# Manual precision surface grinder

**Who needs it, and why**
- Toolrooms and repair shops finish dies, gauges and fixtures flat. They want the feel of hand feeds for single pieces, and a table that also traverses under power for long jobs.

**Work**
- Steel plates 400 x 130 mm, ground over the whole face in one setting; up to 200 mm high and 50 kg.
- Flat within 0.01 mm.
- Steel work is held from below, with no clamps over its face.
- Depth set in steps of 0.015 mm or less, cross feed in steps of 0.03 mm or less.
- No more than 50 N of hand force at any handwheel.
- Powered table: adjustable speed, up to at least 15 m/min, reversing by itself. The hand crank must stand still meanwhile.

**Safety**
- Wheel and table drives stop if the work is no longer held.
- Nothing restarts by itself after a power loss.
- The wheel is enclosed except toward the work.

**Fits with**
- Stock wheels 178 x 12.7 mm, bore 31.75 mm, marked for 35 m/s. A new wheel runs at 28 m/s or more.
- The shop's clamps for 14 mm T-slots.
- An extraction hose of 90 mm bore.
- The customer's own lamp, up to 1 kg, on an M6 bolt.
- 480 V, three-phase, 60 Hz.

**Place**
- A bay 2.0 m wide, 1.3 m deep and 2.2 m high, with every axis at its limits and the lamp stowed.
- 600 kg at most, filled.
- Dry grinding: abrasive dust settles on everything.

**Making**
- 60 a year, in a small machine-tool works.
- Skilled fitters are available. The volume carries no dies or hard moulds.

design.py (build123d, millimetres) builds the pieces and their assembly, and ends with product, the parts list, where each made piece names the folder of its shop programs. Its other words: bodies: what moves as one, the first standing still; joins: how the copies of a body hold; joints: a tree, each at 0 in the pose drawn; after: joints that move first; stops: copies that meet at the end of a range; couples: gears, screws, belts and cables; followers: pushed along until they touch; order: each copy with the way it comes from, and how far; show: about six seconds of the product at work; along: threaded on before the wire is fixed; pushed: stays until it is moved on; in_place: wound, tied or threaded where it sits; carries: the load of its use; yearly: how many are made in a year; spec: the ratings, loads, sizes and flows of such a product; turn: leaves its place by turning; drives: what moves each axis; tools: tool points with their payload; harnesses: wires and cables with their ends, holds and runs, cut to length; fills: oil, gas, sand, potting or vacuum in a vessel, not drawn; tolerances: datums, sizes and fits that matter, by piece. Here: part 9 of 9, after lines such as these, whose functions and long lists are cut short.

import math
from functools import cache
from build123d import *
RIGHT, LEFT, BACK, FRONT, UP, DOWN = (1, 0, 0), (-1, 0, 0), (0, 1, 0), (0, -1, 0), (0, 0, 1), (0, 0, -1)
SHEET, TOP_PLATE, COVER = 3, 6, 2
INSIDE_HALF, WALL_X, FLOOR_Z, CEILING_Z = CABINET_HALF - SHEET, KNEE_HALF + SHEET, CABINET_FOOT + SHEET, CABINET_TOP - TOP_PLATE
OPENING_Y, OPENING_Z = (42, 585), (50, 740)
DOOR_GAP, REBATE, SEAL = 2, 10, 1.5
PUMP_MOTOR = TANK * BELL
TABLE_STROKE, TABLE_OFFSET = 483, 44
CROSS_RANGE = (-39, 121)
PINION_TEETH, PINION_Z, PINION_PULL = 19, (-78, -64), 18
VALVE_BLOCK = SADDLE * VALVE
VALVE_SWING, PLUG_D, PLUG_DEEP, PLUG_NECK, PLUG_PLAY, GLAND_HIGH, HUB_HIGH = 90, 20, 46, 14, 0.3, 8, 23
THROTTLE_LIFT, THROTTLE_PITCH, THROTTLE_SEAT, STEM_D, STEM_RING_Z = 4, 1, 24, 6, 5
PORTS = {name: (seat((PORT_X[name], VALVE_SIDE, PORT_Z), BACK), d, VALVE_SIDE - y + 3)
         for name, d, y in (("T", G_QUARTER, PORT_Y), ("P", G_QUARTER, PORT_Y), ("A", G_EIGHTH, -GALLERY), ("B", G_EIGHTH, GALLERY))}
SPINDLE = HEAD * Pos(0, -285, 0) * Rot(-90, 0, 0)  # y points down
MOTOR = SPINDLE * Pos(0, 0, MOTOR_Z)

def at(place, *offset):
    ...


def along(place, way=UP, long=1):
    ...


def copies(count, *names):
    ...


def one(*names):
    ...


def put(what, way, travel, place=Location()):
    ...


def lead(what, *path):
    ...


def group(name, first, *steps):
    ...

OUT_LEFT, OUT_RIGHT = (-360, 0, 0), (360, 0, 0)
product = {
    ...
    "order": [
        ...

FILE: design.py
        put("Door seal-1", RIGHT, 30),
        *[lead(f"Earth {name}-2", (0, -100, 0), OUT_RIGHT) for name in ("washer", "nut")],
        group("door", "Door-1", put([*copies(5, "Hinge nut"), *copies(2, "Door rib"), "Earth stud-3"], LEFT, 40),
              *[put(f"Earth {name}-3", LEFT, 40) for name in ("washer", "nut")],
              put(one("Hinge fixed leaf", "Hinge door leaf"), RIGHT, 30), put(["Warning plate-1", *copies(5, "Hinge screw")], RIGHT, 30),
              *[put([f"Latch body-{k}", f"Latch spindle-{k}"], RIGHT, 30) for k in (1, 2)], put(one("Isolator bezel", "Isolator handle"), RIGHT, 40),
              put([*copies(2, "Latch nut"), "Isolator nut-1"], LEFT, 40), put(copies(2, "Latch cam"), LEFT, 40)),
        {**lead("@door", (0.5, 14, 0), (60, 0, 0)),
         "turn": {"at": [INSIDE_HALF - SHEET, OPENING_Y[0] + REBATE, 0], "axis": list(UP), "angle": -2}},  # its cams are hooked behind the frame first
        put(copies(10, "Hinge screw")[5:], RIGHT, 50),
    ],
    "show": [
        {"move": {"elevating wheel": -16560, "spindle": 1440}, "seconds": 1.2},
        {"move": {"cross wheel": 2880, "spindle": 2160}, "seconds": 0.5},
        {"move": {"table": -262, "spindle": 3600, "pump": 720}, "seconds": 1.2},
        {"move": {"cross wheel": 7200, "spindle": 4320, "pump": 1080}, "seconds": 0.5},
        {"move": {"table": 90, "spindle": 6120, "pump": 1980}, "seconds": 1.5},
        {"move": {"elevating wheel": 28800, "cross wheel": 0, "table": 0, "spindle": 7560, "pump": 2700}, "seconds": 1.1},
        {"move": {"run valve": -VALVE_SWING, "wheel pull": PINION_PULL, "spindle": 8280, "pump": 3060}, "seconds": 0.5},
    ],
    "tolerances": {"together": [["Base", "Column"], ["Column", "Column cap"]]},
    "spec": {
        "size": [1250, 1065, 1937],
        "grams": 506700,
        "volts": 480,
        "watts": 1900,
        "mates": [["Table-1", "T-slot 14"], ["Spindle motor-1", "IEC 80 B14 motor", at(MOTOR), along(MOTOR)],
                  ["Pump motor-1", "IEC 71 B14 motor", at(PUMP_MOTOR), along(PUMP_MOTOR)], ["Bell housing-1", "group 1 mount"],
                  ["Wheel adapter-1", "wheel arbor 31.75"], ["Feed handwheel-1", "keyed hub 12"]],
        "work": [{"drive": "cross wheel", "by": "hand", "out": "saddle", "travel": CROSS_RANGE[1] - CROSS_RANGE[0], "newtons": 100},
                 {"drive": "table", "by": "fluid", "out": "table", "travel": TABLE_STROKE, "newtons": 100, "rated": 530}],
        "flows": [{"of": "oil", "bar": 14, "in": at(VALVE_BLOCK * PORTS["P"][0], 0, 0, -4), "out": at(VALVE_BLOCK * PORTS["B"][0], 0, 0, -4),
                   "open": {"run valve": -VALVE_SWING}, "shut": {"run valve": 0, "throttle": -360 * THROTTLE_LIFT / THROTTLE_PITCH}, "bore": 2},
                  {"of": "oil", "bar": 14, "in": at(VALVE_BLOCK * PORTS["P"][0], 0, 0, -4), "out": at(VALVE_BLOCK * PORTS["T"][0], 0, 0, -4),
                   "open": {"run valve": 0}, "bore": 4},
                  {"of": "oil", "bar": 14, "in": at(VALVE_BLOCK * PORTS["A"][0], 0, 0, -4), "out": at(VALVE_BLOCK * PORTS["T"][0], 0, 0, -4), "open": {"throttle": 0},
                   "shut": {"throttle": -360 * THROTTLE_LIFT / THROTTLE_PITCH}, "bore": 1}],
        "loads": [{"on": "Wheel adapter-1", "newtons": 100, "way": list(UP), "at": at(SPINDLE)}, {"joint": "spindle", "newton_metres": 3.05},
                  {"in": "Valve block-1", "bar": 14}],
    },
}
